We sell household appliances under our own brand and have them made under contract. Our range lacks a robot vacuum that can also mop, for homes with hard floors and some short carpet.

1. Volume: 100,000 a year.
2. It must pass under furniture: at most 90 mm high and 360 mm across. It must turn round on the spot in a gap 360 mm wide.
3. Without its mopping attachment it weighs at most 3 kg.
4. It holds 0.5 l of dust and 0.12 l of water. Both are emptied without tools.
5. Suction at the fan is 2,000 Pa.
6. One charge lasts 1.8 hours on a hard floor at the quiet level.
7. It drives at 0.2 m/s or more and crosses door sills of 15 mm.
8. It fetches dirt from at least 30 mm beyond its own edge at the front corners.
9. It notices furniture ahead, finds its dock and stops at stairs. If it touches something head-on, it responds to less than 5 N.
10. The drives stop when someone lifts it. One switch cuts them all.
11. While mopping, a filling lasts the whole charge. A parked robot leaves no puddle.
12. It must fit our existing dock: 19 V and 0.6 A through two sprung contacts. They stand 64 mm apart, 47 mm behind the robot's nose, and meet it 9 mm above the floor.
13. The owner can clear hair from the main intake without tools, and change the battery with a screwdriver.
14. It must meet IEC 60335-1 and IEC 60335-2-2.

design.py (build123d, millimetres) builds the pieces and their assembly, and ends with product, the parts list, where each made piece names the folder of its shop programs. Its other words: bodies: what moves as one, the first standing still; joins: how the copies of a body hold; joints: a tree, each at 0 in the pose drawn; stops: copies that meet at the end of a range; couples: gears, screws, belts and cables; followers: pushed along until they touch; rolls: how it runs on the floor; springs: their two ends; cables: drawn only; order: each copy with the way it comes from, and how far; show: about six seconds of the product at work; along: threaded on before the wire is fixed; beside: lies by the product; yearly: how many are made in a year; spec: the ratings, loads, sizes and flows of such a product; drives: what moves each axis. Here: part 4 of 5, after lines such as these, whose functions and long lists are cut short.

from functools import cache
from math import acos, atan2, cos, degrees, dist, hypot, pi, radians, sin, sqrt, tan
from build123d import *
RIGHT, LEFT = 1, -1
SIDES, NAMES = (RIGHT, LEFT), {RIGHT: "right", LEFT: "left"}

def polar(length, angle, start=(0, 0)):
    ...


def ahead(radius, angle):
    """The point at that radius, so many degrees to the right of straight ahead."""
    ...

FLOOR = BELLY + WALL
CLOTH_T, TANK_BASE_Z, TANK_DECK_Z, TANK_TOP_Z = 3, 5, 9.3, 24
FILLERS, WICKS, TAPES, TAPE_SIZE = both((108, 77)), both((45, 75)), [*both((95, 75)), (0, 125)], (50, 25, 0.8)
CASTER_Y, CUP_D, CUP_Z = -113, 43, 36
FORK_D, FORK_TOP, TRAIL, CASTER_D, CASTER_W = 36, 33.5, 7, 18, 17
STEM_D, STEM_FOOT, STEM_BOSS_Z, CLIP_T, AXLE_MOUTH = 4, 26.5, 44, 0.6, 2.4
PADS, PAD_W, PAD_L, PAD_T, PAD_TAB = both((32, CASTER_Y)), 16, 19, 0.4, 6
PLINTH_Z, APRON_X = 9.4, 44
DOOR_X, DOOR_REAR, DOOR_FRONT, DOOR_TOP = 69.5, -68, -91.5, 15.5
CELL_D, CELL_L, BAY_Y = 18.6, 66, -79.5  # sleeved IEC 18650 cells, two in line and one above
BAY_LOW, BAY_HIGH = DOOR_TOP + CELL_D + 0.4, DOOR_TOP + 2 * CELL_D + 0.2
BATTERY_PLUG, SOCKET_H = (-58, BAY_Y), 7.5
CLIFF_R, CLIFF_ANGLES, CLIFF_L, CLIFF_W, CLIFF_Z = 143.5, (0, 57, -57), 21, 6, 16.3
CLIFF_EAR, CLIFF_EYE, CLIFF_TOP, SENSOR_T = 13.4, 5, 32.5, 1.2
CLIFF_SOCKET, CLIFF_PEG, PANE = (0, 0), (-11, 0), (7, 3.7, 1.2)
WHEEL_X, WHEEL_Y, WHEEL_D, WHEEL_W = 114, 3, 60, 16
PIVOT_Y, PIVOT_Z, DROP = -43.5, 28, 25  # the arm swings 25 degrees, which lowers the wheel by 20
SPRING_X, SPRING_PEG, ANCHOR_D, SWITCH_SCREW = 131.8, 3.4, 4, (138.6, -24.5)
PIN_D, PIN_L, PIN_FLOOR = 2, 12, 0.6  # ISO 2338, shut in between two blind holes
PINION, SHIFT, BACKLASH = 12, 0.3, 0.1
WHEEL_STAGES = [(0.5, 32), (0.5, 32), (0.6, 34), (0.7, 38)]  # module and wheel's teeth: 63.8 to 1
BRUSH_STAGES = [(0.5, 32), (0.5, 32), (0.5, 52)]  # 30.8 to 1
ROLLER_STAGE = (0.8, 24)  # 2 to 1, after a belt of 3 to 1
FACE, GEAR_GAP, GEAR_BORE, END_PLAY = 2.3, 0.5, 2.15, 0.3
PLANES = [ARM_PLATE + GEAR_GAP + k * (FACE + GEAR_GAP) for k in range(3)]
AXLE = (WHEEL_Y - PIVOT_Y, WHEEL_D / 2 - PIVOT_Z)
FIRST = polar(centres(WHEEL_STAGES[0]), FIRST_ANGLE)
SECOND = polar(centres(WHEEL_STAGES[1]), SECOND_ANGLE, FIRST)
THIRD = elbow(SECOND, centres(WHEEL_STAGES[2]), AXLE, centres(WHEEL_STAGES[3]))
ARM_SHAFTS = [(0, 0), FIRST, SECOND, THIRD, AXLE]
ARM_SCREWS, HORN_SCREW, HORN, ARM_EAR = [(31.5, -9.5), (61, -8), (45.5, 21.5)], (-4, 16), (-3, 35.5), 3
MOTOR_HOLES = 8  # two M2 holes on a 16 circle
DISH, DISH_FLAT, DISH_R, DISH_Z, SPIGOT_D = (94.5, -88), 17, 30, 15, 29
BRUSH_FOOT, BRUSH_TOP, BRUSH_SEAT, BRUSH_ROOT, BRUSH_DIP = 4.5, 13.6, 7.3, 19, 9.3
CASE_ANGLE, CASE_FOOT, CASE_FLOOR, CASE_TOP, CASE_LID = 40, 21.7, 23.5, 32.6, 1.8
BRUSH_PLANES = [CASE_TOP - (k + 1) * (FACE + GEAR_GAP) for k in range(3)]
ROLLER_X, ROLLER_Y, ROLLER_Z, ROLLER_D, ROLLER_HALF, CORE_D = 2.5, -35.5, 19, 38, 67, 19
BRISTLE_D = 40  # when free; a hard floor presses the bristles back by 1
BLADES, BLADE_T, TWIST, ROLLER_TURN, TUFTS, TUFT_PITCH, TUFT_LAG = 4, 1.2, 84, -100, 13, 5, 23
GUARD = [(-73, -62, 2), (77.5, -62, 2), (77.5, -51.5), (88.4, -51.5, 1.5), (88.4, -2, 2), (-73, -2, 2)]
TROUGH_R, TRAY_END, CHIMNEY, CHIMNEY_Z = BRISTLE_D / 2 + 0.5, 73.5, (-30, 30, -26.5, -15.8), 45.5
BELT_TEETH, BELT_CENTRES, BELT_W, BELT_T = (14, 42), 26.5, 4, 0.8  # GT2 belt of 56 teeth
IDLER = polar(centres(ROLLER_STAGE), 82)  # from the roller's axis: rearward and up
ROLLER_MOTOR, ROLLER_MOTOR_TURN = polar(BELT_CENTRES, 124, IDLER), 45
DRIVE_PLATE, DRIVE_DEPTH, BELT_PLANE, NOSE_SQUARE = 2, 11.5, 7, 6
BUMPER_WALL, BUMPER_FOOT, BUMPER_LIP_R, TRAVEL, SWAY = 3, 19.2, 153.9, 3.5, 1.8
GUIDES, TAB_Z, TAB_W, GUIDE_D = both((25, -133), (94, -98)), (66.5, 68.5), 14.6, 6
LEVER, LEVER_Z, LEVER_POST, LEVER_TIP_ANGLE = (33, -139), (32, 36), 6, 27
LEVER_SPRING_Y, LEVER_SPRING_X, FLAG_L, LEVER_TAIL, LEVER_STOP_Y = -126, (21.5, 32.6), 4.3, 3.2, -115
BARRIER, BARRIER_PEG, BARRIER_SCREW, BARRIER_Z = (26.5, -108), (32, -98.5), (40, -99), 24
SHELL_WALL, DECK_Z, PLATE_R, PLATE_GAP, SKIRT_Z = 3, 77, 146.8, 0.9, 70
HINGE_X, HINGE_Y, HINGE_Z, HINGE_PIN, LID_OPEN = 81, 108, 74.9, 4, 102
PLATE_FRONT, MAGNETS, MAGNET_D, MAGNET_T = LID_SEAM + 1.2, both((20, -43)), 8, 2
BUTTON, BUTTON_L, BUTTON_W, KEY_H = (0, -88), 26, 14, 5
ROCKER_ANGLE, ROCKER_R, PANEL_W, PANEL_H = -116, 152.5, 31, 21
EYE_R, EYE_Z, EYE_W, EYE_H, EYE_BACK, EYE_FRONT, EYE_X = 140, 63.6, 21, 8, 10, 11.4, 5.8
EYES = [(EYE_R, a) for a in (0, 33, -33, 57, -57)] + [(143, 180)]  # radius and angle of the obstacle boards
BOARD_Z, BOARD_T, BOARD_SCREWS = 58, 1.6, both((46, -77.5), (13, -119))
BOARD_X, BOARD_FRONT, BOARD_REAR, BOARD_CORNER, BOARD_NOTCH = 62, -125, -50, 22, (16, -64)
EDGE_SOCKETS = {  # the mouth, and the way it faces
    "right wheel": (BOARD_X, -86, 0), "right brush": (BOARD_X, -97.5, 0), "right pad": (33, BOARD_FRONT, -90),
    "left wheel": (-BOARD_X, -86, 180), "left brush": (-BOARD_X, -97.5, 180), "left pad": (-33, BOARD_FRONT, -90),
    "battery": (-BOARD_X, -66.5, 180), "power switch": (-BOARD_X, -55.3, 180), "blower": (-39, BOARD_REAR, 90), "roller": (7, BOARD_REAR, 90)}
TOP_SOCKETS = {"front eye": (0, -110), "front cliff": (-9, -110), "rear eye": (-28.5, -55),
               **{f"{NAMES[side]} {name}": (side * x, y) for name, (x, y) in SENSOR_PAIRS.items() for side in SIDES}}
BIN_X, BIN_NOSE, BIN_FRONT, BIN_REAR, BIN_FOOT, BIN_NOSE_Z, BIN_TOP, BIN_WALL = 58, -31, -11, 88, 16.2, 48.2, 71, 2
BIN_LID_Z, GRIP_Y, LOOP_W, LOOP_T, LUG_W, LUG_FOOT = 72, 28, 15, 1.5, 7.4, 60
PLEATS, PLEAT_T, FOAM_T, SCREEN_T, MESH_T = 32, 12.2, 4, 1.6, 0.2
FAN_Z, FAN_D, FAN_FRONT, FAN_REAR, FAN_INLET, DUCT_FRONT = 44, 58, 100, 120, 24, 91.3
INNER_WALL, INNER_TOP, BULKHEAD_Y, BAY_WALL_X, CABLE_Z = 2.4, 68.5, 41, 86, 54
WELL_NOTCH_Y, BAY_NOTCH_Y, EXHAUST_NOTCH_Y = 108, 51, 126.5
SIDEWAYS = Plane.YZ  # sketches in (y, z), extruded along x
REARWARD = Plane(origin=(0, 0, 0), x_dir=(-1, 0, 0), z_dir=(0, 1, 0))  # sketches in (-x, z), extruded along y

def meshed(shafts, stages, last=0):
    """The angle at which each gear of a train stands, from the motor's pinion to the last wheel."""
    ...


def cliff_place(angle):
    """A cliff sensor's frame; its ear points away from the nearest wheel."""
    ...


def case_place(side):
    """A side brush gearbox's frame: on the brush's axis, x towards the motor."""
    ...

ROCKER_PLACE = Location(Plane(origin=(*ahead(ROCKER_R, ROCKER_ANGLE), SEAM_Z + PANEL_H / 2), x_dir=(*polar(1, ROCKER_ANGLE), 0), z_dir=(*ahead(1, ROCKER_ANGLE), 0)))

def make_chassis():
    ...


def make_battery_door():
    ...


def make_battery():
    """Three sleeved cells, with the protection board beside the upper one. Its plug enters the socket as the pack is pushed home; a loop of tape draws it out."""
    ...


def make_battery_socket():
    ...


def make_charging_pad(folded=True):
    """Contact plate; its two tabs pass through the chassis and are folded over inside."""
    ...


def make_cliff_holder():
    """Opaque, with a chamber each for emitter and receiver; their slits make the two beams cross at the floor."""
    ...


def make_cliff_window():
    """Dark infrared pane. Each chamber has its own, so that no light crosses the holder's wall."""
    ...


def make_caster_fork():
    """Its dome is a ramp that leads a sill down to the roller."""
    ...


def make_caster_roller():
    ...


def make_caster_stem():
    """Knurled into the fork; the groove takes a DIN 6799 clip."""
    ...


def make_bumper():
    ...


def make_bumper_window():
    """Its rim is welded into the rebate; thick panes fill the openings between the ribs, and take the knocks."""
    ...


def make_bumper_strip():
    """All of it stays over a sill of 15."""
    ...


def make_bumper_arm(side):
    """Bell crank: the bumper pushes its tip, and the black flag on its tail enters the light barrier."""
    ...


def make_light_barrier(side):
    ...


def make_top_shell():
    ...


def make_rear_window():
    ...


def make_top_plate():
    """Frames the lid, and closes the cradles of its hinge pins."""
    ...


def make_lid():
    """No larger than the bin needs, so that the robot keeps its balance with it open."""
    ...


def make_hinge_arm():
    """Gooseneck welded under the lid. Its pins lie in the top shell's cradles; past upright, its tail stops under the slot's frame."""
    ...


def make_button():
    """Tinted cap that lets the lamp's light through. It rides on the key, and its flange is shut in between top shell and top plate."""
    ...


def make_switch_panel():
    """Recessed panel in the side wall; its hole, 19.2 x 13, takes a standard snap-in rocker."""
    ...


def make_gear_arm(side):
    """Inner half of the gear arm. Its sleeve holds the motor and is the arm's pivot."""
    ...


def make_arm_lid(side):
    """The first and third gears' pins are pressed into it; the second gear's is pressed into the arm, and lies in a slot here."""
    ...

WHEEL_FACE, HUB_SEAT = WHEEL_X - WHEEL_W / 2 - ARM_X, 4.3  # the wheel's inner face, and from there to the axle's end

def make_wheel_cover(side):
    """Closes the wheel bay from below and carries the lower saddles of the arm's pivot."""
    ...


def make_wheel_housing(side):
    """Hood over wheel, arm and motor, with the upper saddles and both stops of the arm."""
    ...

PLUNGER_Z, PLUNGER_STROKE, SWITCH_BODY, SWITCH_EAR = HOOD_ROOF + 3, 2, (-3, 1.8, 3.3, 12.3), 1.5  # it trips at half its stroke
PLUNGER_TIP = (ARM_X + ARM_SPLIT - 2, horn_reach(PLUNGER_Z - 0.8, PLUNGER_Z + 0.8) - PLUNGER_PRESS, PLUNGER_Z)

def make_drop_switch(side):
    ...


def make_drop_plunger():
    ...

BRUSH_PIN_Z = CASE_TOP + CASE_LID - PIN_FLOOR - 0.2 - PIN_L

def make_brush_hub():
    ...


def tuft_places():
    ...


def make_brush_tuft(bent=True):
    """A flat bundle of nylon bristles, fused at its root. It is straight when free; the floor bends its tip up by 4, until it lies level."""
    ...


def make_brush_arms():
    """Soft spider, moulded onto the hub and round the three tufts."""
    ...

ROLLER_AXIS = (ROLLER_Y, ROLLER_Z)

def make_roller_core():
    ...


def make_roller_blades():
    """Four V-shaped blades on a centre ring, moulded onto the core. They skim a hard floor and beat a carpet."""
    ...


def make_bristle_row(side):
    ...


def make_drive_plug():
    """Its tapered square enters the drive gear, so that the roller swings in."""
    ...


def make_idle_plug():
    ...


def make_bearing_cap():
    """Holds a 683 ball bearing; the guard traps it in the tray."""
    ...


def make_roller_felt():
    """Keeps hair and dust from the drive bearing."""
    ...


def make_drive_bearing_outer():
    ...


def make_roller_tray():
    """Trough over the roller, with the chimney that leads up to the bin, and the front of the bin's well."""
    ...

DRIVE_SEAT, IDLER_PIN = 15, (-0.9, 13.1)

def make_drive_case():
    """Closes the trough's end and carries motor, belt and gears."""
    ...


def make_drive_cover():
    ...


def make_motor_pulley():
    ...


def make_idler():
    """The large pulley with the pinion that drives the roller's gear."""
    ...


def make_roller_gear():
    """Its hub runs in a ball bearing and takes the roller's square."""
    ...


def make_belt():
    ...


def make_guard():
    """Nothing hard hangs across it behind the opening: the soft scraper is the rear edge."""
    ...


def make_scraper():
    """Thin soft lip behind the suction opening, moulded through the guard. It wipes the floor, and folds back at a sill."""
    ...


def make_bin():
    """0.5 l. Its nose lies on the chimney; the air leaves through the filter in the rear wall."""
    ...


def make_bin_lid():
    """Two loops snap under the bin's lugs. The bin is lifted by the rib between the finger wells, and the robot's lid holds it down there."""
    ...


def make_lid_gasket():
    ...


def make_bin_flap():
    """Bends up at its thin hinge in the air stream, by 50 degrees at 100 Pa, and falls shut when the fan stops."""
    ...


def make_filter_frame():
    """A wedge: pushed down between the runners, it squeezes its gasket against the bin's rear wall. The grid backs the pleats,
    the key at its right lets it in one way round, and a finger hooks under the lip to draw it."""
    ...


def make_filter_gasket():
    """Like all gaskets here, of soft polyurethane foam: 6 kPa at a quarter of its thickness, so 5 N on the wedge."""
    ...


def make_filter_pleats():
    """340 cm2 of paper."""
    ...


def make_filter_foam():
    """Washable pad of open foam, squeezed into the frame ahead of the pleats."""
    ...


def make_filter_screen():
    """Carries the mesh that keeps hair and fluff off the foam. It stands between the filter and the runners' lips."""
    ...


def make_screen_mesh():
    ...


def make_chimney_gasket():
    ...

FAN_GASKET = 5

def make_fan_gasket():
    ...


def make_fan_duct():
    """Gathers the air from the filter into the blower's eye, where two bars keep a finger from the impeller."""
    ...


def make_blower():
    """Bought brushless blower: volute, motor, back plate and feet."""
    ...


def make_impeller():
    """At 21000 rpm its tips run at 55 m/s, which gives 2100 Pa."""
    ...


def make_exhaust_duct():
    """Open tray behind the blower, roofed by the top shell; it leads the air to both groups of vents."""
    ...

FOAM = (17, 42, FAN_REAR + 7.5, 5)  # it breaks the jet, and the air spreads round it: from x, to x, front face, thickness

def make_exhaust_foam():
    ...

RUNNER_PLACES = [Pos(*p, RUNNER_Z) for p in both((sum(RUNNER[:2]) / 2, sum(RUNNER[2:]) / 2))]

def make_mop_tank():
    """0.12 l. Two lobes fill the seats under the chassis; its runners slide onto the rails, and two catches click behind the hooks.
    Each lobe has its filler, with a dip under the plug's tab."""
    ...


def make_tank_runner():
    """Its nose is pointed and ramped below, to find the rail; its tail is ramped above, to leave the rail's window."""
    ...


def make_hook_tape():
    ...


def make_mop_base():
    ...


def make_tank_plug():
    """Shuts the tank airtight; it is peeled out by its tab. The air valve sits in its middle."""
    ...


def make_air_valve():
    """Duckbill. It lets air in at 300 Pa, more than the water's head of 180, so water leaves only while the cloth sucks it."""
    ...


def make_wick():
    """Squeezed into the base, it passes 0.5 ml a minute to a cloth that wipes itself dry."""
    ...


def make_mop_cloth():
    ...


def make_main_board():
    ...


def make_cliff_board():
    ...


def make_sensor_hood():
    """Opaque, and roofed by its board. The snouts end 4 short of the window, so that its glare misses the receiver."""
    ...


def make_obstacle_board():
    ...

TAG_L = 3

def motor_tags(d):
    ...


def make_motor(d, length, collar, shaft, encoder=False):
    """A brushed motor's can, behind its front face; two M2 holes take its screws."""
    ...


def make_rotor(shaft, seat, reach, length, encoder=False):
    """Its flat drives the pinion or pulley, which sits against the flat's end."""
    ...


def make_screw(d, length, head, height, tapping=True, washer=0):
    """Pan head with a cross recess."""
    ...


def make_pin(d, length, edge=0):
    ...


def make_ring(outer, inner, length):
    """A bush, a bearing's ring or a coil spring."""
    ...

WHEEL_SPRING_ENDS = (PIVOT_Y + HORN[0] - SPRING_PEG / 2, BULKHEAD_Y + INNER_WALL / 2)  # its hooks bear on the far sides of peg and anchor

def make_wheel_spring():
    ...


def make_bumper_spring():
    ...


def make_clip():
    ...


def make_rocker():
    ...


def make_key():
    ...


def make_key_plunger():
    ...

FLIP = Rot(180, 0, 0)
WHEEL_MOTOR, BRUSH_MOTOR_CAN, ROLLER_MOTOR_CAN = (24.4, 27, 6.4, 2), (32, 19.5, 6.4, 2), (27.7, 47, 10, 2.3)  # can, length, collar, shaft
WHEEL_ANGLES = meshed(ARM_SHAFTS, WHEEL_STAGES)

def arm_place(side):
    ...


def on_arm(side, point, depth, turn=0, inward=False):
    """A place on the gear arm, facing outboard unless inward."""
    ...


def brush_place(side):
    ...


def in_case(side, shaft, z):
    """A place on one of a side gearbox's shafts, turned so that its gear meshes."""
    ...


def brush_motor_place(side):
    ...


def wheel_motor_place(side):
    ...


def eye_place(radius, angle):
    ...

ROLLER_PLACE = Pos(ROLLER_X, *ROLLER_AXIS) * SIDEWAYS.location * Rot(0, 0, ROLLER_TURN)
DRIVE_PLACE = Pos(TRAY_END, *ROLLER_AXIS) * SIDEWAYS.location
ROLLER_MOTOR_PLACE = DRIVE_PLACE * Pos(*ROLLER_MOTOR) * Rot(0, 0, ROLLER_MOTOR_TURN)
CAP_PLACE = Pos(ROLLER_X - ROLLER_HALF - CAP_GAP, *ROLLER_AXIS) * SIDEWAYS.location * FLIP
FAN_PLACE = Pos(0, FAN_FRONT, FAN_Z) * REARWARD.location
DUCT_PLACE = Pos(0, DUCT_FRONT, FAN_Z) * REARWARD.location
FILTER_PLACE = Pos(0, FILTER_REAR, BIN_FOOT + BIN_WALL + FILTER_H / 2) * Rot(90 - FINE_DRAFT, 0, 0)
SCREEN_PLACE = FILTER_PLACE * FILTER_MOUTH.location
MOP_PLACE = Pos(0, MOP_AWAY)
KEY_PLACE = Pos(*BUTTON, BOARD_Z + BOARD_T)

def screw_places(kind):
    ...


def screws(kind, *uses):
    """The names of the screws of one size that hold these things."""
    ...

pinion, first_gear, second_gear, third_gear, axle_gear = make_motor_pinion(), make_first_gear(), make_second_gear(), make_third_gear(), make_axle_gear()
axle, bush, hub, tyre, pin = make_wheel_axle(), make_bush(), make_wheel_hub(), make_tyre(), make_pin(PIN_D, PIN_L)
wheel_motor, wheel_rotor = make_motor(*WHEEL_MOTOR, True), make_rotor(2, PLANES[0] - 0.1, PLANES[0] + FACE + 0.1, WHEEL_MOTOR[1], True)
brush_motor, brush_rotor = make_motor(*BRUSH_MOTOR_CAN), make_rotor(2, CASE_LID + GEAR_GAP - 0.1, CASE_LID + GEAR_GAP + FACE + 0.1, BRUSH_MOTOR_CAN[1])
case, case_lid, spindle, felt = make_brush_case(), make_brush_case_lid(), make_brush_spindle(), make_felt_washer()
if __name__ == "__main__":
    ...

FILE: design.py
    brush_hub, brush_arms, tuft, right_row, left_row = make_brush_hub(), make_brush_arms(), make_brush_tuft(), make_bristle_row(RIGHT), make_bristle_row(LEFT)
    contact, cliff_window, cliff_board, obstacle_board = make_charging_pad(), make_cliff_window(), make_cliff_board(), make_obstacle_board()
    cliff_holder, sensor_hood, tank_plug, air_valve = make_cliff_holder(), make_sensor_hood(), make_tank_plug(), make_air_valve()
    wheel_spring, bumper_spring, plunger, hinge_arm, wick = make_wheel_spring(), make_bumper_spring(), make_drop_plunger(), make_hinge_arm(), make_wick()
    magnet, runner, tape = make_pin(MAGNET_D, MAGNET_T, 0.2), make_tank_runner(), make_hook_tape()
    screw, small_screw, long_screw = make_screw(2.9, 9.5, 5.5, 2.4), make_screw(2.2, 6.5, 4.2, 1.8), make_screw(2.2, 12, 4.2, 1.8)
    flange_screw, brush_screw = make_screw(2.9, 6.5, 5.5, 2.4, washer=10), make_screw(2.6, 8, 4.9, 2.2)
    motor_screw, wheel_screw = make_screw(2, 4, 4, 1.6, False), make_screw(2.5, 6, 5, 2.1, False)
    assembly = Compound(children=[
        make_chassis(),  # Chassis-1
        make_battery_door(),  # Battery door-1
        Pos(0, BAY_Y, DOOR_TOP) * make_battery(),  # Battery-1
        Pos(*BATTERY_PLUG, BAY_LOW) * make_battery_socket(),  # Battery socket-1
        *[Pos(*p, PLINTH_Z - PAD_T) * contact for p in PADS],  # Charging pad
        *[cliff_place(a) * cliff_holder for a in CLIFF_ANGLES],  # Cliff holder
        *[cliff_place(a) * Pos(s * CLIFF_EYE, 0, CLIFF_Z) * cliff_window for a in CLIFF_ANGLES for s in SIDES],  # Cliff window
        *[cliff_place(a) * Pos(0, 0, CLIFF_TOP) * cliff_board for a in CLIFF_ANGLES],  # Cliff board
        Pos(0, CASTER_Y) * make_caster_fork(),  # Caster fork-1
        Pos(0, CASTER_Y, STEM_FOOT) * make_caster_stem(),  # Caster stem-1
        Pos(0, CASTER_Y, STEM_BOSS_Z + 0.1) * make_clip(),  # Caster clip-1
        Pos(0, CASTER_Y + TRAIL, CASTER_D / 2) * SIDEWAYS.location * make_caster_roller(),  # Caster roller-1
        Pos(-12, CASTER_Y + TRAIL, CASTER_D / 2) * SIDEWAYS.location * make_pin(2.5, 24),  # Caster axle-1
        make_wheel_cover(RIGHT),  # Right wheel cover-1
        make_wheel_cover(LEFT),  # Left wheel cover-1
        make_wheel_housing(RIGHT),  # Right wheel housing-1
        make_wheel_housing(LEFT),  # Left wheel housing-1
        arm_place(RIGHT) * make_gear_arm(RIGHT),  # Right gear arm-1
        arm_place(LEFT) * make_gear_arm(LEFT),  # Left gear arm-1
        arm_place(RIGHT) * make_arm_lid(RIGHT),  # Right arm lid-1
        arm_place(LEFT) * make_arm_lid(LEFT),  # Left arm lid-1
        *[wheel_motor_place(s) * wheel_motor for s in SIDES],  # Wheel motor
        *[on_arm(s, (0, 0), 0, WHEEL_ANGLES[0]) * wheel_rotor for s in SIDES],  # Wheel rotor
        *[on_arm(s, (0, 0), PLANES[0] - 0.1, WHEEL_ANGLES[0]) * pinion for s in SIDES],  # Motor pinion
        *[on_arm(s, FIRST, PLANES[0], WHEEL_ANGLES[1]) * first_gear for s in SIDES],  # First gear
        *[on_arm(s, SECOND, PLANES[1], WHEEL_ANGLES[2]) * second_gear for s in SIDES],  # Second gear
        *[on_arm(s, THIRD, PLANES[2] + FACE, WHEEL_ANGLES[3], True) * third_gear for s in SIDES],  # Third gear
        *[on_arm(s, AXLE, PLANES[0]) * axle_gear for s in SIDES],  # Axle gear
        *[on_arm(s, p, PIN_FLOOR) * pin for s in SIDES for p in ARM_SHAFTS[1:4]],  # Gear pin
        *[on_arm(s, AXLE, depth) * bush for s in SIDES for depth in (-6, PLANES[2])],  # Axle bush
        *[on_arm(s, AXLE, WHEEL_FACE + HUB_SEAT) * axle for s in SIDES],  # Wheel axle
        *[on_arm(s, AXLE, WHEEL_FACE) * hub for s in SIDES],  # Wheel hub
        *[on_arm(s, AXLE, WHEEL_FACE) * tyre for s in SIDES],  # Tyre
        *[on_arm(s, AXLE, WHEEL_FACE + HUB_SEAT - 1.8, 0, True) * wheel_screw for s in SIDES],  # Wheel screw
        *[Pos(s * SPRING_X, WHEEL_SPRING_ENDS[0], PIVOT_Z + HORN[1]) * REARWARD.location * wheel_spring for s in SIDES],  # Wheel spring
        Pos(*PLUNGER_TIP) * make_drop_switch(RIGHT),  # Right drop switch-1
        Pos(-PLUNGER_TIP[0], *PLUNGER_TIP[1:]) * make_drop_switch(LEFT),  # Left drop switch-1
        Pos(*PLUNGER_TIP) * plunger,  # Right drop plunger-1
        Pos(-PLUNGER_TIP[0], *PLUNGER_TIP[1:]) * plunger,  # Left drop plunger-1
        *[case_place(s) * case for s in SIDES],  # Brush case
        *[case_place(s) * case_lid for s in SIDES],  # Brush case lid
        *[brush_motor_place(s) * brush_motor for s in SIDES],  # Brush motor
        *[in_case(s, 0, CASE_TOP + CASE_LID) * FLIP * brush_rotor for s in SIDES],  # Brush rotor
        *[in_case(s, 0, BRUSH_PLANES[0] + FACE + 0.1) * FLIP * pinion for s in SIDES],  # Motor pinion
        *[in_case(s, k, BRUSH_PLANES[k - 1] + FACE) * FLIP * first_gear for s in SIDES for k in (1, 2)],  # First gear
        *[in_case(s, k, BRUSH_PIN_Z) * pin for s in SIDES for k in (1, 2)],  # Gear pin
        *[brush_place(s) * spindle for s in SIDES],  # Brush spindle
        *[brush_place(s) * Pos(0, 0, DISH_Z - 1) * felt for s in SIDES],  # Felt washer
        *[brush_place(s) * brush_hub for s in SIDES],  # Brush hub
        *[brush_place(s) * brush_arms for s in SIDES],  # Brush arms
        *[brush_place(s) * place * tuft for s in SIDES for place in tuft_places()],  # Brush tuft
        *[brush_place(s) * Pos(0, 0, BRUSH_SEAT) * FLIP * brush_screw for s in SIDES],  # Brush screw
        make_roller_tray(),  # Roller tray-1
        DRIVE_PLACE * make_drive_case(),  # Drive case-1
        DRIVE_PLACE * make_drive_cover(),  # Drive cover-1
        ROLLER_MOTOR_PLACE * make_motor(*ROLLER_MOTOR_CAN),  # Roller motor-1
        DRIVE_PLACE * Pos(*ROLLER_MOTOR) * make_rotor(2.3, BELT_PLANE - 1.1, BELT_PLANE + BELT_W, ROLLER_MOTOR_CAN[1]),  # Roller rotor-1
        DRIVE_PLACE * Pos(*ROLLER_MOTOR) * make_motor_pulley(),  # Motor pulley-1
        DRIVE_PLACE * make_belt(),  # Belt-1
        DRIVE_PLACE * Pos(*IDLER) * Rot(0, 0, meshed([IDLER, (0, 0)], [ROLLER_STAGE], ROLLER_TURN)[0]) * make_idler(),  # Idler-1
        DRIVE_PLACE * Pos(*IDLER, IDLER_PIN[0]) * make_pin(3, IDLER_PIN[1] - IDLER_PIN[0]),  # Idler pin-1
        DRIVE_PLACE * Rot(0, 0, ROLLER_TURN) * make_roller_gear(),  # Roller gear-1
        DRIVE_PLACE * Pos(0, 0, -1) * make_drive_bearing_outer(),  # Drive bearing outer-1
        DRIVE_PLACE * Pos(0, 0, -1) * make_ring(11.7, 10, 3),  # Drive bearing inner-1
        DRIVE_PLACE * Pos(0, 0, -1) * FLIP * make_roller_felt(),  # Roller felt-1
        ROLLER_PLACE * make_roller_core(),  # Roller core-1
        ROLLER_PLACE * make_roller_blades(),  # Roller blades-1
        *[ROLLER_PLACE * Rot(0, 0, 90 * s) * right_row for s in SIDES],  # Right bristle row
        *[ROLLER_PLACE * Rot(0, 0, 90 * s) * left_row for s in SIDES],  # Left bristle row
        ROLLER_PLACE * Pos(0, 0, ROLLER_HALF) * make_drive_plug(),  # Drive plug-1
        ROLLER_PLACE * FLIP * Pos(0, 0, ROLLER_HALF) * make_idle_plug(),  # Idle plug-1
        CAP_PLACE * Pos(0, 0, -7) * make_pin(3, 10),  # Roller pin-1
        CAP_PLACE * make_ring(4.3, 3, 3),  # Cap bearing inner-1
        CAP_PLACE * make_ring(7, 4.4, 3),  # Cap bearing outer-1
        CAP_PLACE * make_bearing_cap(),  # Bearing cap-1
        make_guard(),  # Guard-1
        make_scraper(),  # Scraper-1
        Pos(0, 0, CHIMNEY_Z) * make_chimney_gasket(),  # Chimney gasket-1
        make_bin(),  # Bin-1
        make_bin_lid(),  # Bin lid-1
        Pos(0, 0, BIN_LID_Z - 1.5) * make_lid_gasket(),  # Lid gasket-1
        Pos(0, 0, BIN_NOSE_Z + BIN_WALL) * make_bin_flap(),  # Bin flap-1
        FILTER_PLACE * make_filter_frame(),  # Filter frame-1
        FILTER_PLACE * make_filter_pleats(),  # Filter pleats-1
        FILTER_PLACE * FLIP * make_filter_gasket(),  # Filter gasket-1
        FILTER_PLACE * Pos(0, 0, 1.2 + PLEAT_T) * make_filter_foam(),  # Filter foam-1
        SCREEN_PLACE * make_filter_screen(),  # Filter screen-1
        SCREEN_PLACE * make_screen_mesh(),  # Screen mesh-1
        DUCT_PLACE * Pos(0, 0, -FAN_GASKET) * make_fan_gasket(),  # Fan gasket-1
        DUCT_PLACE * make_fan_duct(),  # Fan duct-1
        FAN_PLACE * make_blower(),  # Blower-1
        FAN_PLACE * make_impeller(),  # Impeller-1
        make_exhaust_duct(),  # Exhaust duct-1
        Pos(0, FOAM[2]) * REARWARD.location * make_exhaust_foam(),  # Exhaust foam-1
        make_bumper(),  # Bumper-1
        make_bumper_window(),  # Bumper window-1
        make_bumper_strip(),  # Bumper strip-1
        Pos(*LEVER, LEVER_Z[0]) * make_bumper_arm(RIGHT),  # Right bumper arm-1
        Pos(-LEVER[0], LEVER[1], LEVER_Z[0]) * make_bumper_arm(LEFT),  # Left bumper arm-1
        *[Pos(s * (LEVER_SPRING_X[0] + 0.04), LEVER_SPRING_Y, sum(LEVER_Z) / 2) * Rot(0, 90 * s, 0) * bumper_spring for s in SIDES],  # Bumper spring
        Pos(*BARRIER, BARRIER_Z) * make_light_barrier(RIGHT),  # Right light barrier-1
        Pos(-BARRIER[0], BARRIER[1], BARRIER_Z) * make_light_barrier(LEFT),  # Left light barrier-1
        Pos(0, 0, BOARD_Z) * make_main_board(),  # Main board-1
        KEY_PLACE * make_key(),  # Start key-1
        KEY_PLACE * make_key_plunger(),  # Key plunger-1
        *[eye_place(*eye) * obstacle_board for eye in EYES],  # Obstacle board
        *[eye_place(*eye) * sensor_hood for eye in EYES],  # Sensor hood
        make_top_shell(),  # Top shell-1
        make_top_plate(),  # Top plate-1
        make_lid(),  # Lid-1
        *[Pos(s * HINGE_X, HINGE_Y, HINGE_Z) * SIDEWAYS.location * hinge_arm for s in SIDES],  # Hinge arm
        *[Pos(*p, z) * magnet for z in (DECK_Z - MAGNET_T, DECK_Z) for p in MAGNETS],  # Magnet
        Pos(*BUTTON) * make_button(),  # Button-1
        make_rear_window(),  # Rear window-1
        ROCKER_PLACE * make_switch_panel(),  # Switch panel-1
        ROCKER_PLACE * make_rocker(),  # Power switch-1
        MOP_PLACE * make_mop_cloth(),  # Mop cloth-1
        MOP_PLACE * make_mop_base(),  # Mop base-1
        MOP_PLACE * make_mop_tank(),  # Mop tank-1
        *[MOP_PLACE * place * runner for place in RUNNER_PLACES],  # Tank runner
        *[MOP_PLACE * Pos(*p, CLOTH_T) * tape for p in TAPES],  # Hook tape
        *[MOP_PLACE * Pos(*p, TANK_TOP_Z + 0.6) * tank_plug for p in FILLERS],  # Tank plug
        *[MOP_PLACE * Pos(*p, TANK_TOP_Z + 0.6) * air_valve for p in FILLERS],  # Air valve
        *[MOP_PLACE * Pos(*p, CLOTH_T) * wick for p in WICKS],  # Wick
        *[place * screw for place in screw_places("Screw")],  # Screw
        *[place * small_screw for place in screw_places("Small screw")],  # Small screw
        *[place * long_screw for place in screw_places("Long screw")],  # Long screw
        *[place * flange_screw for place in screw_places("Flange screw")],  # Flange screw
        *[place * motor_screw for place in screw_places("Motor screw")],  # Motor screw
    ])


# ---------------------------------------------------------------- the product

BLACK, WHITE, GREY, IVORY, SMOKE = "#262626 plastic", "#f2f2f0 plastic", "#707070 plastic", "#ece8dc plastic", "#0b0b0e plastic"
X, Y, Z, UP, DOWN = [1, 0, 0], [0, 1, 0], [0, 0, 1], [0, 0, 1], [0, 0, -1]


def made(material, finish, *names, **more):
    return {name: {"folder": name.lower().replace(" ", "_"), "material": material, "finish": finish, **more} for name in names}


def unit(what, finish, **grams):
    """The parts of one bought unit, each with its mass."""
    return {name.replace("_", " "): {"bought": what, "finish": finish, "grams": g} for name, g in grams.items()}


def motor(what, name, can, rotor):
    taps = [{"male": False, "d": 2, "pitch": 0.4, "from": [s * MOTOR_HOLES, 0, 0], "to": [s * MOTOR_HOLES, 0, -3.5]} for s in SIDES]
    return {f"{name} motor": {"bought": what, "finish": "zinc steel", "material": "steel", "grams": can, "threads": taps},
            f"{name} rotor": {"bought": what, "finish": "steel", "material": "steel", "grams": rotor}}


def special_screw(what, d, pitch, length, grams):
    return {"bought": what, "finish": "zinc steel", "material": "steel", "grams": grams,
            "threads": [{"male": True, "d": d, "pitch": pitch, "from": [0, 0, 0], "to": [0, 0, -length]}]}


def copies(name, *numbers):
    return [f"{name}-{n}" for n in numbers]


def point(place):
    return [round(v, 3) for v in place.position]


def put(names, way=None, travel=40, **more):
    return {"put": [names] if isinstance(names, str) else names, **({"from": way, "travel": travel} if way else {}), **more}


def group(name, *steps):
    return {"group": name, "steps": list(steps)}

def hinge(name, on, at, axis, **more):
    return {"name": name, "type": "hinge", "on": on, "moves": name, "at": list(at), "axis": axis, **more}


def slide(name, at, axis, travel, **more):
    return {"name": name, "type": "slide", "on": "chassis", "moves": name, "at": list(at), "axis": axis, "range": travel, **more}


def train(joints, gears, stages):
    """Couples of a spur train; joints and gears are listed from the motor on."""
    return [{"follows": joints[k], "drive": joints[k + 1], "ratio": -count / PINION, "between": gears[k:k + 2]} for k, (_, count) in enumerate(stages)]


pieces = {
    **made("ABS", BLACK, "Right wheel cover", "Left wheel cover", "Right wheel housing", "Left wheel housing", "Bumper strip", "Guard",
           "Roller tray", "Drive cover", "Roller core", "Drive plug", "Idle plug", "Wheel hub", "Brush hub",
           "Fan duct", "Exhaust duct", "Switch panel", "Mop base", "Tank runner", "Sensor hood"),
    **made("ABS V0", BLACK, "Chassis", "Battery door"),  # flame retardant round the battery
    **made("ABS", WHITE, "Filter frame", "Filter screen"),
    **made("ABS", "clear", "Bin", "Bin lid", "Mop tank"),
    **made("PC-ABS", WHITE, "Top shell", "Top plate", "Bumper"),
    **made("PC-ABS", BLACK, "Cliff holder"),
    **made("PC", WHITE, "Lid", "Hinge arm"),
    **made("PC", SMOKE, "Bumper window", "Rear window", "Cliff window", "Button"),
    **made("PA6-GF30", BLACK, "Right gear arm", "Left gear arm", "Right arm lid", "Left arm lid", "Brush case", "Brush case lid", "Drive case"),
    **made("acetal (POM)", BLACK, "Caster fork", "Bearing cap", "Right bumper arm", "Left bumper arm"),
    **made("acetal (POM)", IVORY, "First gear", "Third gear", "Idler", "Motor pulley", "Brush spindle"),
    **made("PA6", IVORY, "Motor pinion", "Second gear", "Axle gear", "Roller gear"),
    **made("PA6", BLACK, "Caster roller"),
    **made("TPU", GREY, "Tyre"),
    **made("TPE", GREY, "Roller blades"),
    **made("TPE", "#1c1c1c plastic", "Scraper", "Brush arms"),
    **made("silicone", "grey rubber", "Bin flap", "Tank plug"),
    **made("foam", "dark grey foam", "Chimney gasket", "Lid gasket", "Filter gasket", "Fan gasket", "Exhaust foam", "Filter foam"),
    **made("felt", "dark grey felt", "Felt washer", "Roller felt", "Wick"),
    **made("fabric", "#7f9fc0 fabric", "Mop cloth"),
    **made("steel DC01", "nickel", "Charging pad", set=True),
    **made("cold-heading steel C10C", "zinc steel", "Caster stem", "Wheel axle"),
    **made("spring steel", "steel", "Wheel spring", "Bumper spring"),
    **made("FR4", "green", "Main board"),
    **made("FR4", "black", "Cliff board", "Obstacle board"),
    **motor("brushed DC motor 12 V 3 W, 24.4 x 27, 5500 rpm, with Hall encoder", "Wheel", 52, 2),
    **motor("brushed DC motor 12 V 1 W, flat can 32 x 19.5, 4600 rpm", "Brush", 44.5, 0.6),
    **motor("brushed DC motor 12 V 8 W, 27.7 x 47, 7200 rpm", "Roller", 100, 2),
    **unit("brushless blower motor 10.8 V 18 W, 2000 Pa, 21000 rpm held from 9.3 to 12.6 V, with driver and speed signal", BLACK, Blower=108, Impeller=12),
    **unit("lithium-ion pack 10.8 V 2600 mAh, three 18650 cells with protection board, thermistor, plug and pull tape", "#2a62c8 plastic", Battery=155),
    **unit("snap-in panel socket, 3 poles, 30 V 10 A", IVORY, Battery_socket=0.6),
    **unit("right-hand detector microswitch 30 V 0.1 A with mounting ear", BLACK, Right_drop_switch=1, Right_drop_plunger=0.1),
    **unit("left-hand detector microswitch 30 V 0.1 A with mounting ear", BLACK, Left_drop_switch=1, Left_drop_plunger=0.1),
    **unit("slotted light barrier 3.3 V, ear on the right", BLACK, Right_light_barrier=1),
    **unit("slotted light barrier 3.3 V, ear on the left", BLACK, Left_light_barrier=1),
    **unit("tactile switch 6 x 6 x 5, 12 V 50 mA", BLACK, Start_key=0.2, Key_plunger=0.05),
    **unit("flanged stainless ball bearing SF6700, 10 x 15 x 3", "steel", Drive_bearing_outer=0.9, Drive_bearing_inner=0.5),
    "Cap bearing outer": {"bought": "BEARING 683"},
    "Cap bearing inner": {"bought": "BEARING 683"},
    "Axle bush": {"bought": "sintered bronze bush 6 x 9 x 4", "finish": "bronze", "material": "sintered bronze", "grams": 1},
    "Belt": {"bought": "toothed belt GT2, 112 x 4", "finish": "black rubber", "material": "rubber", "grams": 0.6},
    "Brush tuft": {"bought": "bundle of nylon bristles 0.2 x 54", "finish": "#b4b4b4 plastic", "material": "PA6", "grams": 0.2, "flexible": True},
    "Hook tape": {"bought": "self-adhesive hook tape 50 x 25", "finish": BLACK, "material": "PA6", "grams": 0.4},
    "Magnet": {"bought": "MAGNET 8x2"},
    "Right bristle row": {"bought": f"nylon strip brush, right-hand spiral, {(BRISTLE_D - CORE_D) / 2} high", "finish": "#1a1a1a plastic", "material": "PA6", "grams": 0.7},
    "Left bristle row": {"bought": f"nylon strip brush, left-hand spiral, {(BRISTLE_D - CORE_D) / 2} high", "finish": "#1a1a1a plastic", "material": "PA6", "grams": 0.7},
    "Filter pleats": {"bought": "pleated filter paper E11, 71 x 48 x 12", "finish": "white paper", "material": "card", "grams": 4},
    "Screen mesh": {"bought": "woven polyester mesh, 0.3 openings, 70 x 46", "finish": "#b4b4b4 plastic", "material": "PET", "grams": 0.2},
    "Air valve": {"bought": "silicone duckbill valve 3 x 5.5, opens at 300 Pa", "finish": "grey rubber", "material": "silicone", "grams": 0.05},
    "Power switch": {"bought": "SWITCH rocker"},
    "Caster clip": {"bought": "DIN6799 3.2"},
    "Caster axle": {"bought": "ISO2338 2.5x24"},
    "Gear pin": {"bought": "ISO2338 2x12"},
    "Idler pin": {"bought": "ISO2338 3x14"},
    "Roller pin": {"bought": "half-length grooved pin ISO 8745 3 x 10", "finish": "steel", "material": "steel", "grams": 0.55},
    "Screw": {"bought": "TAPPING 2.9x9.5", "finish": "zinc steel"},
    "Small screw": {"bought": "TAPPING 2.2x6.5", "finish": "blackened steel"},
    "Long screw": {"bought": "TAPPING 2.2x12", "finish": "zinc steel"},
    "Brush screw": {"bought": "TAPPING 2.6x8", "finish": "blackened steel"},
    "Flange screw": special_screw("washer-head tapping screw 2.9 x 6.5", 2.9, -1.3, 6.5, 0.9),
    "Motor screw": special_screw("pan head screw M2 x 4 with nylon locking patch", 2, 0.4, 4, 0.2),
    "Wheel screw": special_screw("pan head screw M2.5 x 6 with nylon locking patch", 2.5, 0.45, 6, 0.4)}
pieces["Wheel axle"]["threads"] = [{"male": False, "d": 2.5, "pitch": 0.45, "from": [0, 0, 0], "to": [0, 0, 6]}]

ROLLER_COPIES = ["Roller core-1", "Roller blades-1", *copies("Right bristle row", 1, 2), *copies("Left bristle row", 1, 2), "Drive plug-1", "Idle plug-1",
                 "Roller pin-1", "Cap bearing inner-1", "Roller gear-1", "Drive bearing inner-1"]
MOP_COPIES = ["Mop cloth-1", "Mop base-1", "Mop tank-1", *[f"{name}-{n}" for name in ("Tank plug", "Air valve", "Wick", "Tank runner") for n in (1, 2)], *copies("Hook tape", 1, 2, 3)]
bodies = {
    "chassis": ["Chassis-1"],
    "caster": ["Caster fork-1", "Caster stem-1", "Caster clip-1", "Caster axle-1"],
    "caster roller": ["Caster roller-1"],
    "roller": ROLLER_COPIES,
    "idler": ["Idler-1"],
    "roller rotor": ["Roller rotor-1", "Motor pulley-1"],
    "fan": ["Impeller-1"],
    "bumper": ["Bumper-1", "Bumper window-1", "Bumper strip-1", *screws("Small screw", "strip")],
    "lid": ["Lid-1", *copies("Hinge arm", 1, 2), *copies("Magnet", 3, 4)],
    "button": ["Button-1", "Key plunger-1"],
    "bin": ["Bin-1", "Bin lid-1", "Lid gasket-1", "Bin flap-1", "Filter frame-1", "Filter pleats-1", "Filter gasket-1", "Filter foam-1", "Filter screen-1", "Screen mesh-1"]}
joints = [
    hinge("caster", "chassis", (0, CASTER_Y, CUP_Z), Z),
    hinge("caster roller", "caster", (0, CASTER_Y + TRAIL, CASTER_D / 2), X),
    hinge("roller", "chassis", (ROLLER_X, *ROLLER_AXIS), X),
    hinge("idler", "chassis", point(DRIVE_PLACE * Pos(*IDLER, BELT_PLANE)), X),
    hinge("roller rotor", "chassis", point(DRIVE_PLACE * Pos(*ROLLER_MOTOR)), X),
    hinge("fan", "chassis", (0, FAN_REAR, FAN_Z), Y),
    slide("bumper", (0, GUIDES[0][1], TAB_Z[0]), Y, [0, TRAVEL]),  # it also yaws by 1 degree and sways by 1.8 in its slots, so that a knock on one side moves one arm
    hinge("lid", "chassis", (0, HINGE_Y, HINGE_Z), [-1, 0, 0], range=[0, LID_OPEN], holds_by="hand"),  # the magnets hold it shut, and its weight open
    slide("button", (*BUTTON, DECK_Z), DOWN, [0, 0.3]),
    slide("bin", (0, 28, BIN_FOOT), UP, [0, 70], comes_out=True, holds_by="hand", after={"lid": LID_OPEN})]
joins = [
    ["Charging pad-1", "Chassis-1", "stake"], ["Charging pad-2", "Chassis-1", "stake"],
    ["Caster stem-1", "Caster fork-1", "press"], ["Caster axle-1", "Caster fork-1", "snap"], ["Caster clip-1", "Caster stem-1", "snap"],
    ["Motor pulley-1", "Roller rotor-1", "press"], ["Idler pin-1", "Drive case-1", "press"], ["Idler pin-1", "Drive cover-1", "press"],
    ["Drive bearing outer-1", "Drive case-1", "press"],
    ["Roller gear-1", "Drive bearing inner-1", "press"], ["Roller blades-1", "Roller core-1", "overmould"],
    *[[row, "Roller core-1", "glue"] for row in ROLLER_COPIES[2:6]],
    ["Drive plug-1", "Roller core-1", "weld"], ["Idle plug-1", "Roller core-1", "weld"],
    ["Roller pin-1", "Idle plug-1", "press"], ["Cap bearing inner-1", "Roller pin-1", "press"], ["Cap bearing outer-1", "Bearing cap-1", "press"],
    ["Scraper-1", "Guard-1", "overmould"], ["Guard-1", "Chassis-1", "snap"],
    ["Chimney gasket-1", "Roller tray-1", "glue"], ["Fan gasket-1", "Fan duct-1", "glue"], ["Exhaust foam-1", "Exhaust duct-1", "glue"],
    ["Filter pleats-1", "Filter frame-1", "glue"], ["Filter gasket-1", "Filter frame-1", "glue"], ["Lid gasket-1", "Bin lid-1", "glue"],
    ["Bin flap-1", "Bin-1", "snap"], ["Bin lid-1", "Bin-1", "snap"], ["Roller felt-1", "Drive case-1", "glue"],
    ["Filter foam-1", "Filter frame-1", "press"], ["Screen mesh-1", "Filter screen-1", "glue"],
    *[[f"Cliff window-{k + 1}", f"Cliff holder-{k // 2 + 1}", "weld"] for k in range(2 * len(CLIFF_ANGLES))],
    *[[f"Magnet-{k + 1}", piece, "glue"] for k, piece in enumerate(["Top shell-1"] * 2 + ["Lid-1"] * 2)], ["Battery socket-1", "Chassis-1", "snap"],
    ["Bumper window-1", "Bumper-1", "weld"], ["Rear window-1", "Top shell-1", "weld"], ["Hinge arm-1", "Lid-1", "weld"], ["Hinge arm-2", "Lid-1", "weld"],
    ["Start key-1", "Main board-1", "solder"], ["Power switch-1", "Switch panel-1", "snap"],
    ["Mop tank-1", "Mop base-1", "weld"],
    *[join for n in (1, 2) for join in ([f"Tank plug-{n}", "Mop tank-1", "snap"], [f"Air valve-{n}", f"Tank plug-{n}", "press"], [f"Wick-{n}", "Mop base-1", "press"])],
    *[[runner, "Mop tank-1", "weld"] for runner in copies("Tank runner", 1, 2)], *[[tape, "Mop base-1", "glue"] for tape in copies("Hook tape", 1, 2, 3)],
    ["Mop base-1", "Mop cloth-1", "rests"]]  # the cloth's loops catch in the hook tapes
couples = [
    *train(["idler", "roller"], ["Idler-1", "Roller gear-1"], [ROLLER_STAGE]),
    {"follows": "roller rotor", "drive": "idler", "between": ["Motor pulley-1", "Idler-1"], "belt": "Belt-1"}]
stops = [
    {"joint": "bumper", "at": 0, "between": ["Bumper-1", "Top shell-1"]}, {"joint": "bumper", "at": TRAVEL, "between": ["Bumper-1", "Top shell-1"]},
    {"joint": "lid", "at": 0, "between": ["Lid-1", "Top shell-1"]}, {"joint": "lid", "at": LID_OPEN, "between": ["Hinge arm-1", "Top shell-1"]},
    {"joint": "bin", "at": 0, "between": ["Bin-1", "Chassis-1"]}]
drives = [
    {"joint": "roller", "by": ["Roller motor-1", "Roller rotor-1"], "rated": 0.05, "peak": 0.2, "speed": 7200},
    {"joint": "fan", "by": ["Blower-1", "Impeller-1"], "rated": 0.006, "peak": 0.015, "speed": 126000}]
followers, springs, side_groups = [], [], []

for n, side in enumerate(SIDES, 1):
    name, title, out, inward = NAMES[side], NAMES[side].title(), [side, 0, 0], [-side, 0, 0]

    # wheel module
    arm, lid, cover, housing = (f"{title} {piece}-1" for piece in ("gear arm", "arm lid", "wheel cover", "wheel housing"))
    pins, bushes = copies("Gear pin", 3 * n - 2, 3 * n - 1, 3 * n), copies("Axle bush", 2 * n - 1, 2 * n)
    gears = [f"{piece}-{n}" for piece in ("Motor pinion", "First gear", "Second gear", "Third gear", "Axle gear")]
    shafts = [f"{name} wheel rotor", f"{name} first gear", f"{name} second gear", f"{name} third gear", f"{name} wheel"]
    can, rotor, axle_copy, hub_copy, tyre_copy = (f"{piece}-{n}" for piece in ("Wheel motor", "Wheel rotor", "Wheel axle", "Wheel hub", "Tyre"))
    lid_screws, can_screws = screws("Long screw", name) + screws("Small screw", f"{name} horn"), screws("Motor screw", f"{name} wheel")
    bodies[f"{name} suspension"] = [arm, lid, can, *pins, *bushes, *lid_screws, *can_screws]
    bodies.update(zip(shafts, [[rotor, gears[0]], *[[g] for g in gears[1:4]], [gears[4], axle_copy, hub_copy, tyre_copy, f"Wheel screw-{n}"]]))
    bodies[f"{name} drop switch"] = [f"{title} drop plunger-1"]
    joints += [hinge(f"{name} suspension", "chassis", (side * WHEEL_X, PIVOT_Y, PIVOT_Z), [-1, 0, 0], range=[0, DROP], lifted=True),
               *[hinge(shaft, f"{name} suspension", point(on_arm(side, at, 0)), X) for shaft, at in zip(shafts, ARM_SHAFTS)],
               slide(f"{name} drop switch", (side * PLUNGER_TIP[0], *PLUNGER_TIP[1:]), Y, [0, PLUNGER_STROKE])]
    couples += train(shafts, gears, WHEEL_STAGES)
    stops += [{"joint": f"{name} suspension", "at": at, "between": [arm, housing]} for at in (0, DROP)]
    followers.append({"joint": f"{name} drop switch", "between": [f"{title} drop plunger-1", arm], "toward": -1})
    springs.append({"copy": f"Wheel spring-{n}", "from": [f"{name} suspension", [side * SPRING_X, WHEEL_SPRING_ENDS[0], PIVOT_Z + HORN[1]]],
                    "to": ["chassis", [side * SPRING_X, WHEEL_SPRING_ENDS[1], PIVOT_Z + HORN[1]]]})
    joins += [*[[p, arm, "press"] for p in pins[1:] + bushes[:1]], *[[p, lid, "press"] for p in pins[::2] + bushes[1:]], [gears[0], rotor, "press"], [gears[4], axle_copy, "press"],
              [tyre_copy, hub_copy, "overmould"]]
    drives.append({"joint": f"{name} wheel", "by": [can, rotor], "rated": 0.12, "peak": 0.5, "speed": 520})
    side_groups += [
        group(f"{name} motor", put([can, rotor])),
        group(f"{name} axle", put(axle_copy), put(gears[4], out, 20)),
        group(f"{name} lid", put(lid), put(bushes[1], inward, 15)),
        group(f"{name} wheel", put(hub_copy), put(tyre_copy, in_place="poured")),
        group(f"{name} arm", put(arm), put(bushes[0], inward, 10), put(pins, out, 20), put(f"@{name} motor", inward), put(can_screws, out, 15),
              *[put(g, out, 20) for g in gears[:3]], put(f"@{name} axle", out), put(gears[3], out, 20), put(f"@{name} lid", out, 20),
              put(lid_screws, out, 20), put(f"@{name} wheel", inward, 30), put(f"Wheel screw-{n}", inward, 15))]

    # side brush
    pins, tufts = copies("Gear pin", 2 * n + 5, 2 * n + 6), copies("Brush tuft", 3 * n - 2, 3 * n - 1, 3 * n)
    gears = [f"Motor pinion-{n + 2}", *copies("First gear", 2 * n + 1, 2 * n + 2), f"Brush spindle-{n}"]
    shafts = [f"{name} brush rotor", f"{name} upper brush gear", f"{name} lower brush gear", f"{name} brush"]
    can, rotor, case_copy, hub_copy, arms = (f"{piece}-{n}" for piece in ("Brush motor", "Brush rotor", "Brush case", "Brush hub", "Brush arms"))
    bodies.update(zip(shafts, [[rotor, gears[0]], [gears[1]], [gears[2]], [gears[3], hub_copy, arms, *tufts, f"Brush screw-{n}"]]))
    joints += [hinge(shaft, "chassis", point(in_case(side, k, CASE_FLOOR)), Z) for k, shaft in enumerate(shafts)]
    couples += train(shafts, gears, BRUSH_STAGES)
    joins += [*[[p, half, "press"] for p in pins for half in (case_copy, f"Brush case lid-{n}")], [gears[0], rotor, "press"], [f"Felt washer-{n}", case_copy, "glue"],
              *[[arms, insert, "overmould"] for insert in (hub_copy, *tufts)]]
    drives.append({"joint": f"{name} brush", "by": [can, rotor], "rated": 0.03, "peak": 0.12, "speed": 900})
    side_groups += [
        group(f"{name} brush motor", put([can, rotor]), put(f"Brush case lid-{n}", DOWN, 15), put(screws("Motor screw", f"{name} brush"), DOWN, 15), put(gears[0], DOWN, 15)),
        group(f"{name} gearbox", put(case_copy), put(f"Felt washer-{n}", DOWN, 10), put(pins, UP, 20), *[put(g, UP, 30) for g in gears[:0:-1]], put(f"@{name} brush motor", UP, 20)),
        group(f"{name} brush", put([hub_copy, *tufts]), put(arms, in_place="poured"))]

    # bumper arm
    bodies[f"{name} bumper arm"] = [f"{title} bumper arm-1"]
    joints.append(hinge(f"{name} bumper arm", "chassis", (side * LEVER[0], LEVER[1], LEVER_Z[0]), [0, 0, side], range=[0, 6]))
    followers.append({"joint": f"{name} bumper arm", "between": [f"{title} bumper arm-1", "Bumper-1"], "toward": -1})
    springs.append({"copy": f"Bumper spring-{n}", "from": ["chassis", [side * LEVER_SPRING_X[0], LEVER_SPRING_Y, sum(LEVER_Z) / 2]],
                    "to": [f"{name} bumper arm", [side * LEVER_SPRING_X[1], LEVER_SPRING_Y, sum(LEVER_Z) / 2]]})
    side_groups.append(group(f"{name} bumper arm", put(f"{title} bumper arm-1"), put(f"Bumper spring-{n}", inward, 10)))

BACK, FRONT, OUTWARD = [0, 1, 0], [0, -1, 0], [*ahead(1, ROCKER_ANGLE), 0]
order = [
    *side_groups,
    *[group(f"cliff {n}", put(f"Cliff holder-{n}"), put(copies("Cliff window", 2 * n - 1, 2 * n), DOWN, 10)) for n in (1, 2, 3)],
    *[group(f"eye {n}", put(f"Sensor hood-{n}"), put(f"Obstacle board-{n}", UP, 15), put(eye_screw, UP, 15)) for n, eye_screw in enumerate(screws("Small screw", "eyes"), 1)],
    group("caster", put("Caster fork-1"), put("Caster stem-1", UP, 20), group("caster roller", put("Caster roller-1"), put("Caster axle-1", X, 30)), put("@caster roller", DOWN, 25)),
    group("roller drive", put("Drive case-1"), put(["Drive bearing outer-1", "Drive bearing inner-1"], X, 20), put("Idler pin-1", X, 20), put(["Roller motor-1", "Roller rotor-1"], [-1, 0, 0], 20),
          put(screws("Motor screw", "roller"), X, 20), put("Roller gear-1", X, 20), put("Idler-1", X, 20), put("Motor pulley-1", X, 20), put("Belt-1", X, 15),
          put("Drive cover-1", X, 10), put(screws("Small screw", "drive cover"), X, 15), put("Roller felt-1", [-1, 0, 0], 10)),
    group("roller", put("Roller core-1"), put("Roller blades-1", in_place="poured"),
          *[put([f"Right bristle row-{n}", f"Left bristle row-{n}"], [0, *polar(1, ROLLER_TURN + 90 * s + 90 - 45)], 30) for n, s in enumerate(SIDES, 1)],
          put("Drive plug-1", X, 15), put("Idle plug-1", [-1, 0, 0], 15), put("Roller pin-1", [-1, 0, 0], 15),
          put(["Cap bearing inner-1", "Cap bearing outer-1"], [-1, 0, 0], 10), put("Bearing cap-1", [-1, 0, 0], 10)),
    group("roller head", put("Roller tray-1"), put("Chimney gasket-1", UP, 10), put("@roller drive", X, 60), put(screws("Small screw", "drive case"), X, 25)),
    group("guard", put("Guard-1"), put("Scraper-1", in_place="poured")),
    group("fan", put(["Blower-1", "Impeller-1"]), put("Fan duct-1", FRONT, 15), put(screws("Small screw", "duct"), FRONT, 20), put("Fan gasket-1", FRONT, 10)),
    group("bin", put("Bin-1"), put("Bin flap-1", UP, 30), group("filter", put("Filter frame-1"), put("Filter pleats-1", FRONT, 30), put("Filter foam-1", FRONT, 20), put("Filter gasket-1", BACK, 10)),
          group("screen", put("Filter screen-1"), put("Screen mesh-1", BACK, 10)), put("@screen", UP, 65), put("@filter", UP, 65),
          group("bin lid", put("Bin lid-1"), put("Lid gasket-1", DOWN, 20)), put("@bin lid", UP, 20)),
    group("board", put("Main board-1"), put(["Start key-1", "Key plunger-1"], UP, 10)),
    group("switch", put("Switch panel-1"), put("Power switch-1", OUTWARD, 30)),
    group("bumper", put("Bumper-1"), put("Bumper window-1", FRONT, 20)),
    group("lid", put("Lid-1"), put([*copies("Hinge arm", 1, 2), *copies("Magnet", 3, 4)], DOWN, 15)),
    group("top", put("Top shell-1"), put("Rear window-1", BACK, 10), put("Button-1", UP, 25), put(copies("Magnet", 1, 2), UP, 10),
          put("@lid", UP, 50, turn={"at": [0, HINGE_Y, HINGE_Z], "axis": [-1, 0, 0], "angle": 25}), put("Top plate-1", UP, 15),
          put(screws("Screw", "top plate"), DOWN, 20), put("@bumper", DOWN, 60), put(screws("Flange screw", "bumper"), DOWN, 15)),
    group("mop", put("Mop base-1"), put(copies("Wick", 1, 2), UP, 10), put("Mop tank-1", UP, 15), put([*copies("Tank plug", 1, 2), *copies("Tank runner", 1, 2)], UP, 10),
          put(copies("Air valve", 1, 2), UP, 10), put(copies("Hook tape", 1, 2, 3), DOWN, 10), put("Mop cloth-1", DOWN, 10)),
    put("Chassis-1"), put(copies("Charging pad", 1, 2), DOWN, 15), put("Battery socket-1", DOWN, 40),
    put("@caster", DOWN, 50), put("Caster clip-1", [-1, 0, 0], 8),
    put("@roller head", UP, 60), put(screws("Screw", "tray"), UP, 20),
    put("@right gearbox", UP, 60), put("@left gearbox", UP, 60), put(screws("Screw", "gearboxes"), UP, 20),
    put(["Right wheel cover-1", "Left wheel cover-1"], DOWN, 30), put(screws("Screw", "wheel covers"), DOWN, 20),
    put("@right arm", UP, 70), put("@left arm", UP, 70), put(["Right wheel housing-1", "Left wheel housing-1"], UP, 50), put(screws("Screw", "housings"), UP, 20),
    put(["Right drop switch-1", "Right drop plunger-1"], UP, 15), put(["Left drop switch-1", "Left drop plunger-1"], UP, 15), put(screws("Small screw", "drop switches"), UP, 15),
    put(copies("Wheel spring", 1, 2), UP, 15),
    *[put(f"@cliff {n}", UP, 50) for n in (1, 2, 3)], put(copies("Cliff board", 1, 2, 3), UP, 30), put(screws("Long screw", "cliff"), UP, 15),
    put(["Right light barrier-1", "Left light barrier-1"], UP, 40), put(screws("Small screw", "barriers"), UP, 15),
    put("@right bumper arm", UP, 30), put("@left bumper arm", UP, 30), put(screws("Flange screw", "bumper arms"), UP, 15),
    put("Exhaust duct-1", UP, 50), put(screws("Screw", "exhaust"), UP, 20), put("Exhaust foam-1", UP, 50),
    put("@fan", UP, 60), put(screws("Screw", "blower"), UP, 20),
    put("@switch", UP, 30), put("@board", UP, 20), put(screws("Screw", "board"), UP, 20), *[put(f"@eye {n + 1}", UP, 20) for n in range(len(EYES))],
    put("@bin", UP, 70), put("@top", UP, 70), put(screws("Screw", "shell"), DOWN, 60), put("Bumper strip-1", DOWN, 15), put(screws("Small screw", "strip"), DOWN, 15),
    put("Battery-1", DOWN, 50), put("Battery door-1", DOWN, 15), put(screws("Screw", "door"), DOWN, 15),
    put("@roller", path=[[-6, 0, -0.7], [-6, 0, -50]], turn={"at": [TRAY_END + 0.7, *ROLLER_AXIS], "axis": [0, -1, 0], "angle": 6.5}),
    put("@guard", DOWN, 40, turn={"at": [0, GUARD[-1][1], FLOOR], "axis": X, "angle": 25}),
    put("@right brush", DOWN, 15), put("@left brush", DOWN, 15), put(copies("Brush screw", 1, 2), DOWN, 15),
    put("@mop", BACK, 50)]

# Electrics
# Rails: battery 10.8 V through a slow 6.3 A fuse and the power switch, which cuts all drives; its plugs and socket bear 10 A, its leads are 0.5 mm2.
#        3.3 V, 2 A from a step-down converter, fed by battery or dock, which shuts down under 9.3 V.
#        Dock 19 V, 0.6 A, from the two pads through a charger IC straight to the battery, so that a flat one charges too.
# Load: 1.3 A on a hard floor at the quiet level (blower 0.45, roller 0.35, wheels 0.3, brushes 0.1, boards 0.1), for 1.8 h;
#       3.3 A on carpet at full suction (the currents below), for 0.7 h; 6.2 A with all drives jammed, which the controller ends within a second.
# Wheel motors (0.3 A; limited to 0.7 A, which is 0.5 N m at the wheel): a DRV8871 bridge each, in a loom of six cores with the Hall encoder, which goes to two controller inputs.
# Brush motors (0.1 A, 0.5 A peak) and roller motor (0.7 A, 2 A peak): a low-side MOSFET and a shunt each, by two leads; each brush also a 0.2 A PTC fuse. No drive has a brake.
#       Red is plus, on pin 1. The brush motors take it on opposite tags, so that both brushes sweep inward at the front.
# Blower (1.7 A): its own driver on the battery's rail, which holds the speed down to 9.3 V, in a loom of four cores with speed command and speed signal.
# Three cliff and six obstacle boards: four cores each, to a controller input and the MOSFET of their kind's emitters.
# Two light barriers (three cores) and two drop switches (two cores): controller inputs; a dropped wheel stops the drives.
# Battery: plus, minus and thermistor, by a socket in its bay. The start key sits on the main board.
# All boards and looms stay on the chassis; nothing electric rides in the top shell.
BEND, SIGNAL, ENCODER, POWER, SUPPLY = 3.4, 0.8, 1, 1.2, 1.5  # bend radius in diameters; the cores' diameters
COLOURS = ("red", "black", "yellow", "blue", "white", "green")
EDGE_Z, PLUG_H, SIDE_PLUG_H, HARNESS_Z, LOW_RUN_Z = BOARD_Z + BOARD_T + 2.4, 4.3, 1.5, 68.3, 46


def loom(d, colours, *corners, ends_on="chassis"):
    """Cores side by side along straight runs, with each corner rounded."""
    spread = d / 2 / sin(pi / len(colours)) if colours[1:] else 0
    points = [Vector(corner) for corner in corners]
    ways = [(b - a).normalized() for a, b in zip(points, points[1:])]
    cores = []
    for k, colour in enumerate(colours):
        offset = Plane(origin=(0, 0, 0), z_dir=ways[0]).from_local_coords((*polar(spread, 360 * (k + 0.5) / len(colours)), 0))
        through = [("chassis", points[0] + offset, ways[0])]
        for corner, before, after in zip(points[1:], ways, ways[1:]):
            turn = before.get_angle(after)
            cut = (BEND * d + spread) * tan(radians(turn / 2))
            through.append(("chassis", corner - before * cut + offset, before))
            offset = offset.rotate(Axis((0, 0, 0), before.cross(after)), turn)
            through.append(("chassis", corner + after * cut + offset, after))
        through.append((ends_on, points[-1] + offset, ways[-1]))
        cores.append({"d": d, "finish": f"{colour} plastic", "through": [[body, *[[round(v, 3) for v in vector] for vector in pair]] for body, *pair in through]})
    return cores


def from_edge(name, run, pin=0):
    """Out of a socket at the board's edge, and straight on."""
    x, y, facing = EDGE_SOCKETS[name]
    mouth = polar(pin, facing + 90, (x, y))
    return (*mouth, EDGE_Z), (*polar(run, facing, mouth), EDGE_Z)


def from_top(name, *corners):
    """Up out of a sensor's socket, and on under the deck."""
    return (*TOP_SOCKETS[name], BOARD_Z + BOARD_T + PLUG_H), *[(*p, HARNESS_Z) for p in (TOP_SOCKETS[name], *corners)]


def into(place, at, way, run):
    """The last straight run to a terminal that faces that way."""
    return point(place * Pos(Vector(at) + Vector(way) * run)), point(place * Pos(at))


def into_eye(eye, run=5):
    return into(eye_place(*eye), (0, -EYE_BACK, SENSOR_T + SIDE_PLUG_H), (0, -1, 0), run)


def into_cliff(angle):
    mouth = CLIFF_TOP + SENSOR_T + PLUG_H
    return into(cliff_place(angle), (*CLIFF_SOCKET, mouth), UP, LOW_RUN_Z - mouth)


cables = [
    *loom(SUPPLY, COLOURS[:3], *from_edge("battery", 11), (-BOARD_X - 11, EDGE_SOCKETS["battery"][1], LOW_RUN_Z + 3), (*BATTERY_PLUG, LOW_RUN_Z + 3), (*BATTERY_PLUG, BAY_LOW + SOCKET_H)),
    *loom(POWER, COLOURS[:4], *from_edge("blower", 10), (-75.5, -40, CABLE_Z), (-75.5, WELL_NOTCH_Y, CABLE_Z), (-50, WELL_NOTCH_Y, CABLE_Z),
          (-38, WELL_NOTCH_Y, FAN_Z), (-FAN_D / 2, WELL_NOTCH_Y, FAN_Z)),
    *loom(SIGNAL, COLOURS[:4], *from_top("front eye", (0, -119)), *into_eye(EYES[0])),
    *loom(SIGNAL, COLOURS[:4], *from_top("rear eye", (TOP_SOCKETS["rear eye"][0], -37), (-62, -37)), (-74, -36, CABLE_Z + 3.3), (-74, 116, CABLE_Z + 3.3),
          (-74, EXHAUST_NOTCH_Y, EYE_Z + SIDE_PLUG_H), *into_eye(EYES[5], EYES[5][0] - EYE_BACK - EXHAUST_NOTCH_Y)),
    *loom(SIGNAL, COLOURS[:4], *from_top("front cliff", (-10, -127.5)), (-10, -127.5, LOW_RUN_Z), *into_cliff(0))]
for k, way in enumerate(SIDES):
    tag = point(ROLLER_MOTOR_PLACE * Pos(*motor_tags(ROLLER_MOTOR_CAN[0])[k], -ROLLER_MOTOR_CAN[1] - TAG_L))
    mouth, corner = from_edge("roller", tag[1] - BOARD_REAR, way)
    cables += loom(POWER, [COLOURS[1 - k]], mouth, corner, (*corner[:2], tag[2]), tag)
    x, y = -81.5 + way, BAY_NOTCH_Y + way
    cables += loom(SUPPLY, COLOURS[:1], *from_edge("power switch", -x - BOARD_X, -way), (x, -45, CABLE_Z), (x, y, CABLE_Z), (-96, y, CABLE_Z),
                   *into(ROCKER_PLACE, (-3.5 * way, 0, -17), DOWN, 6))
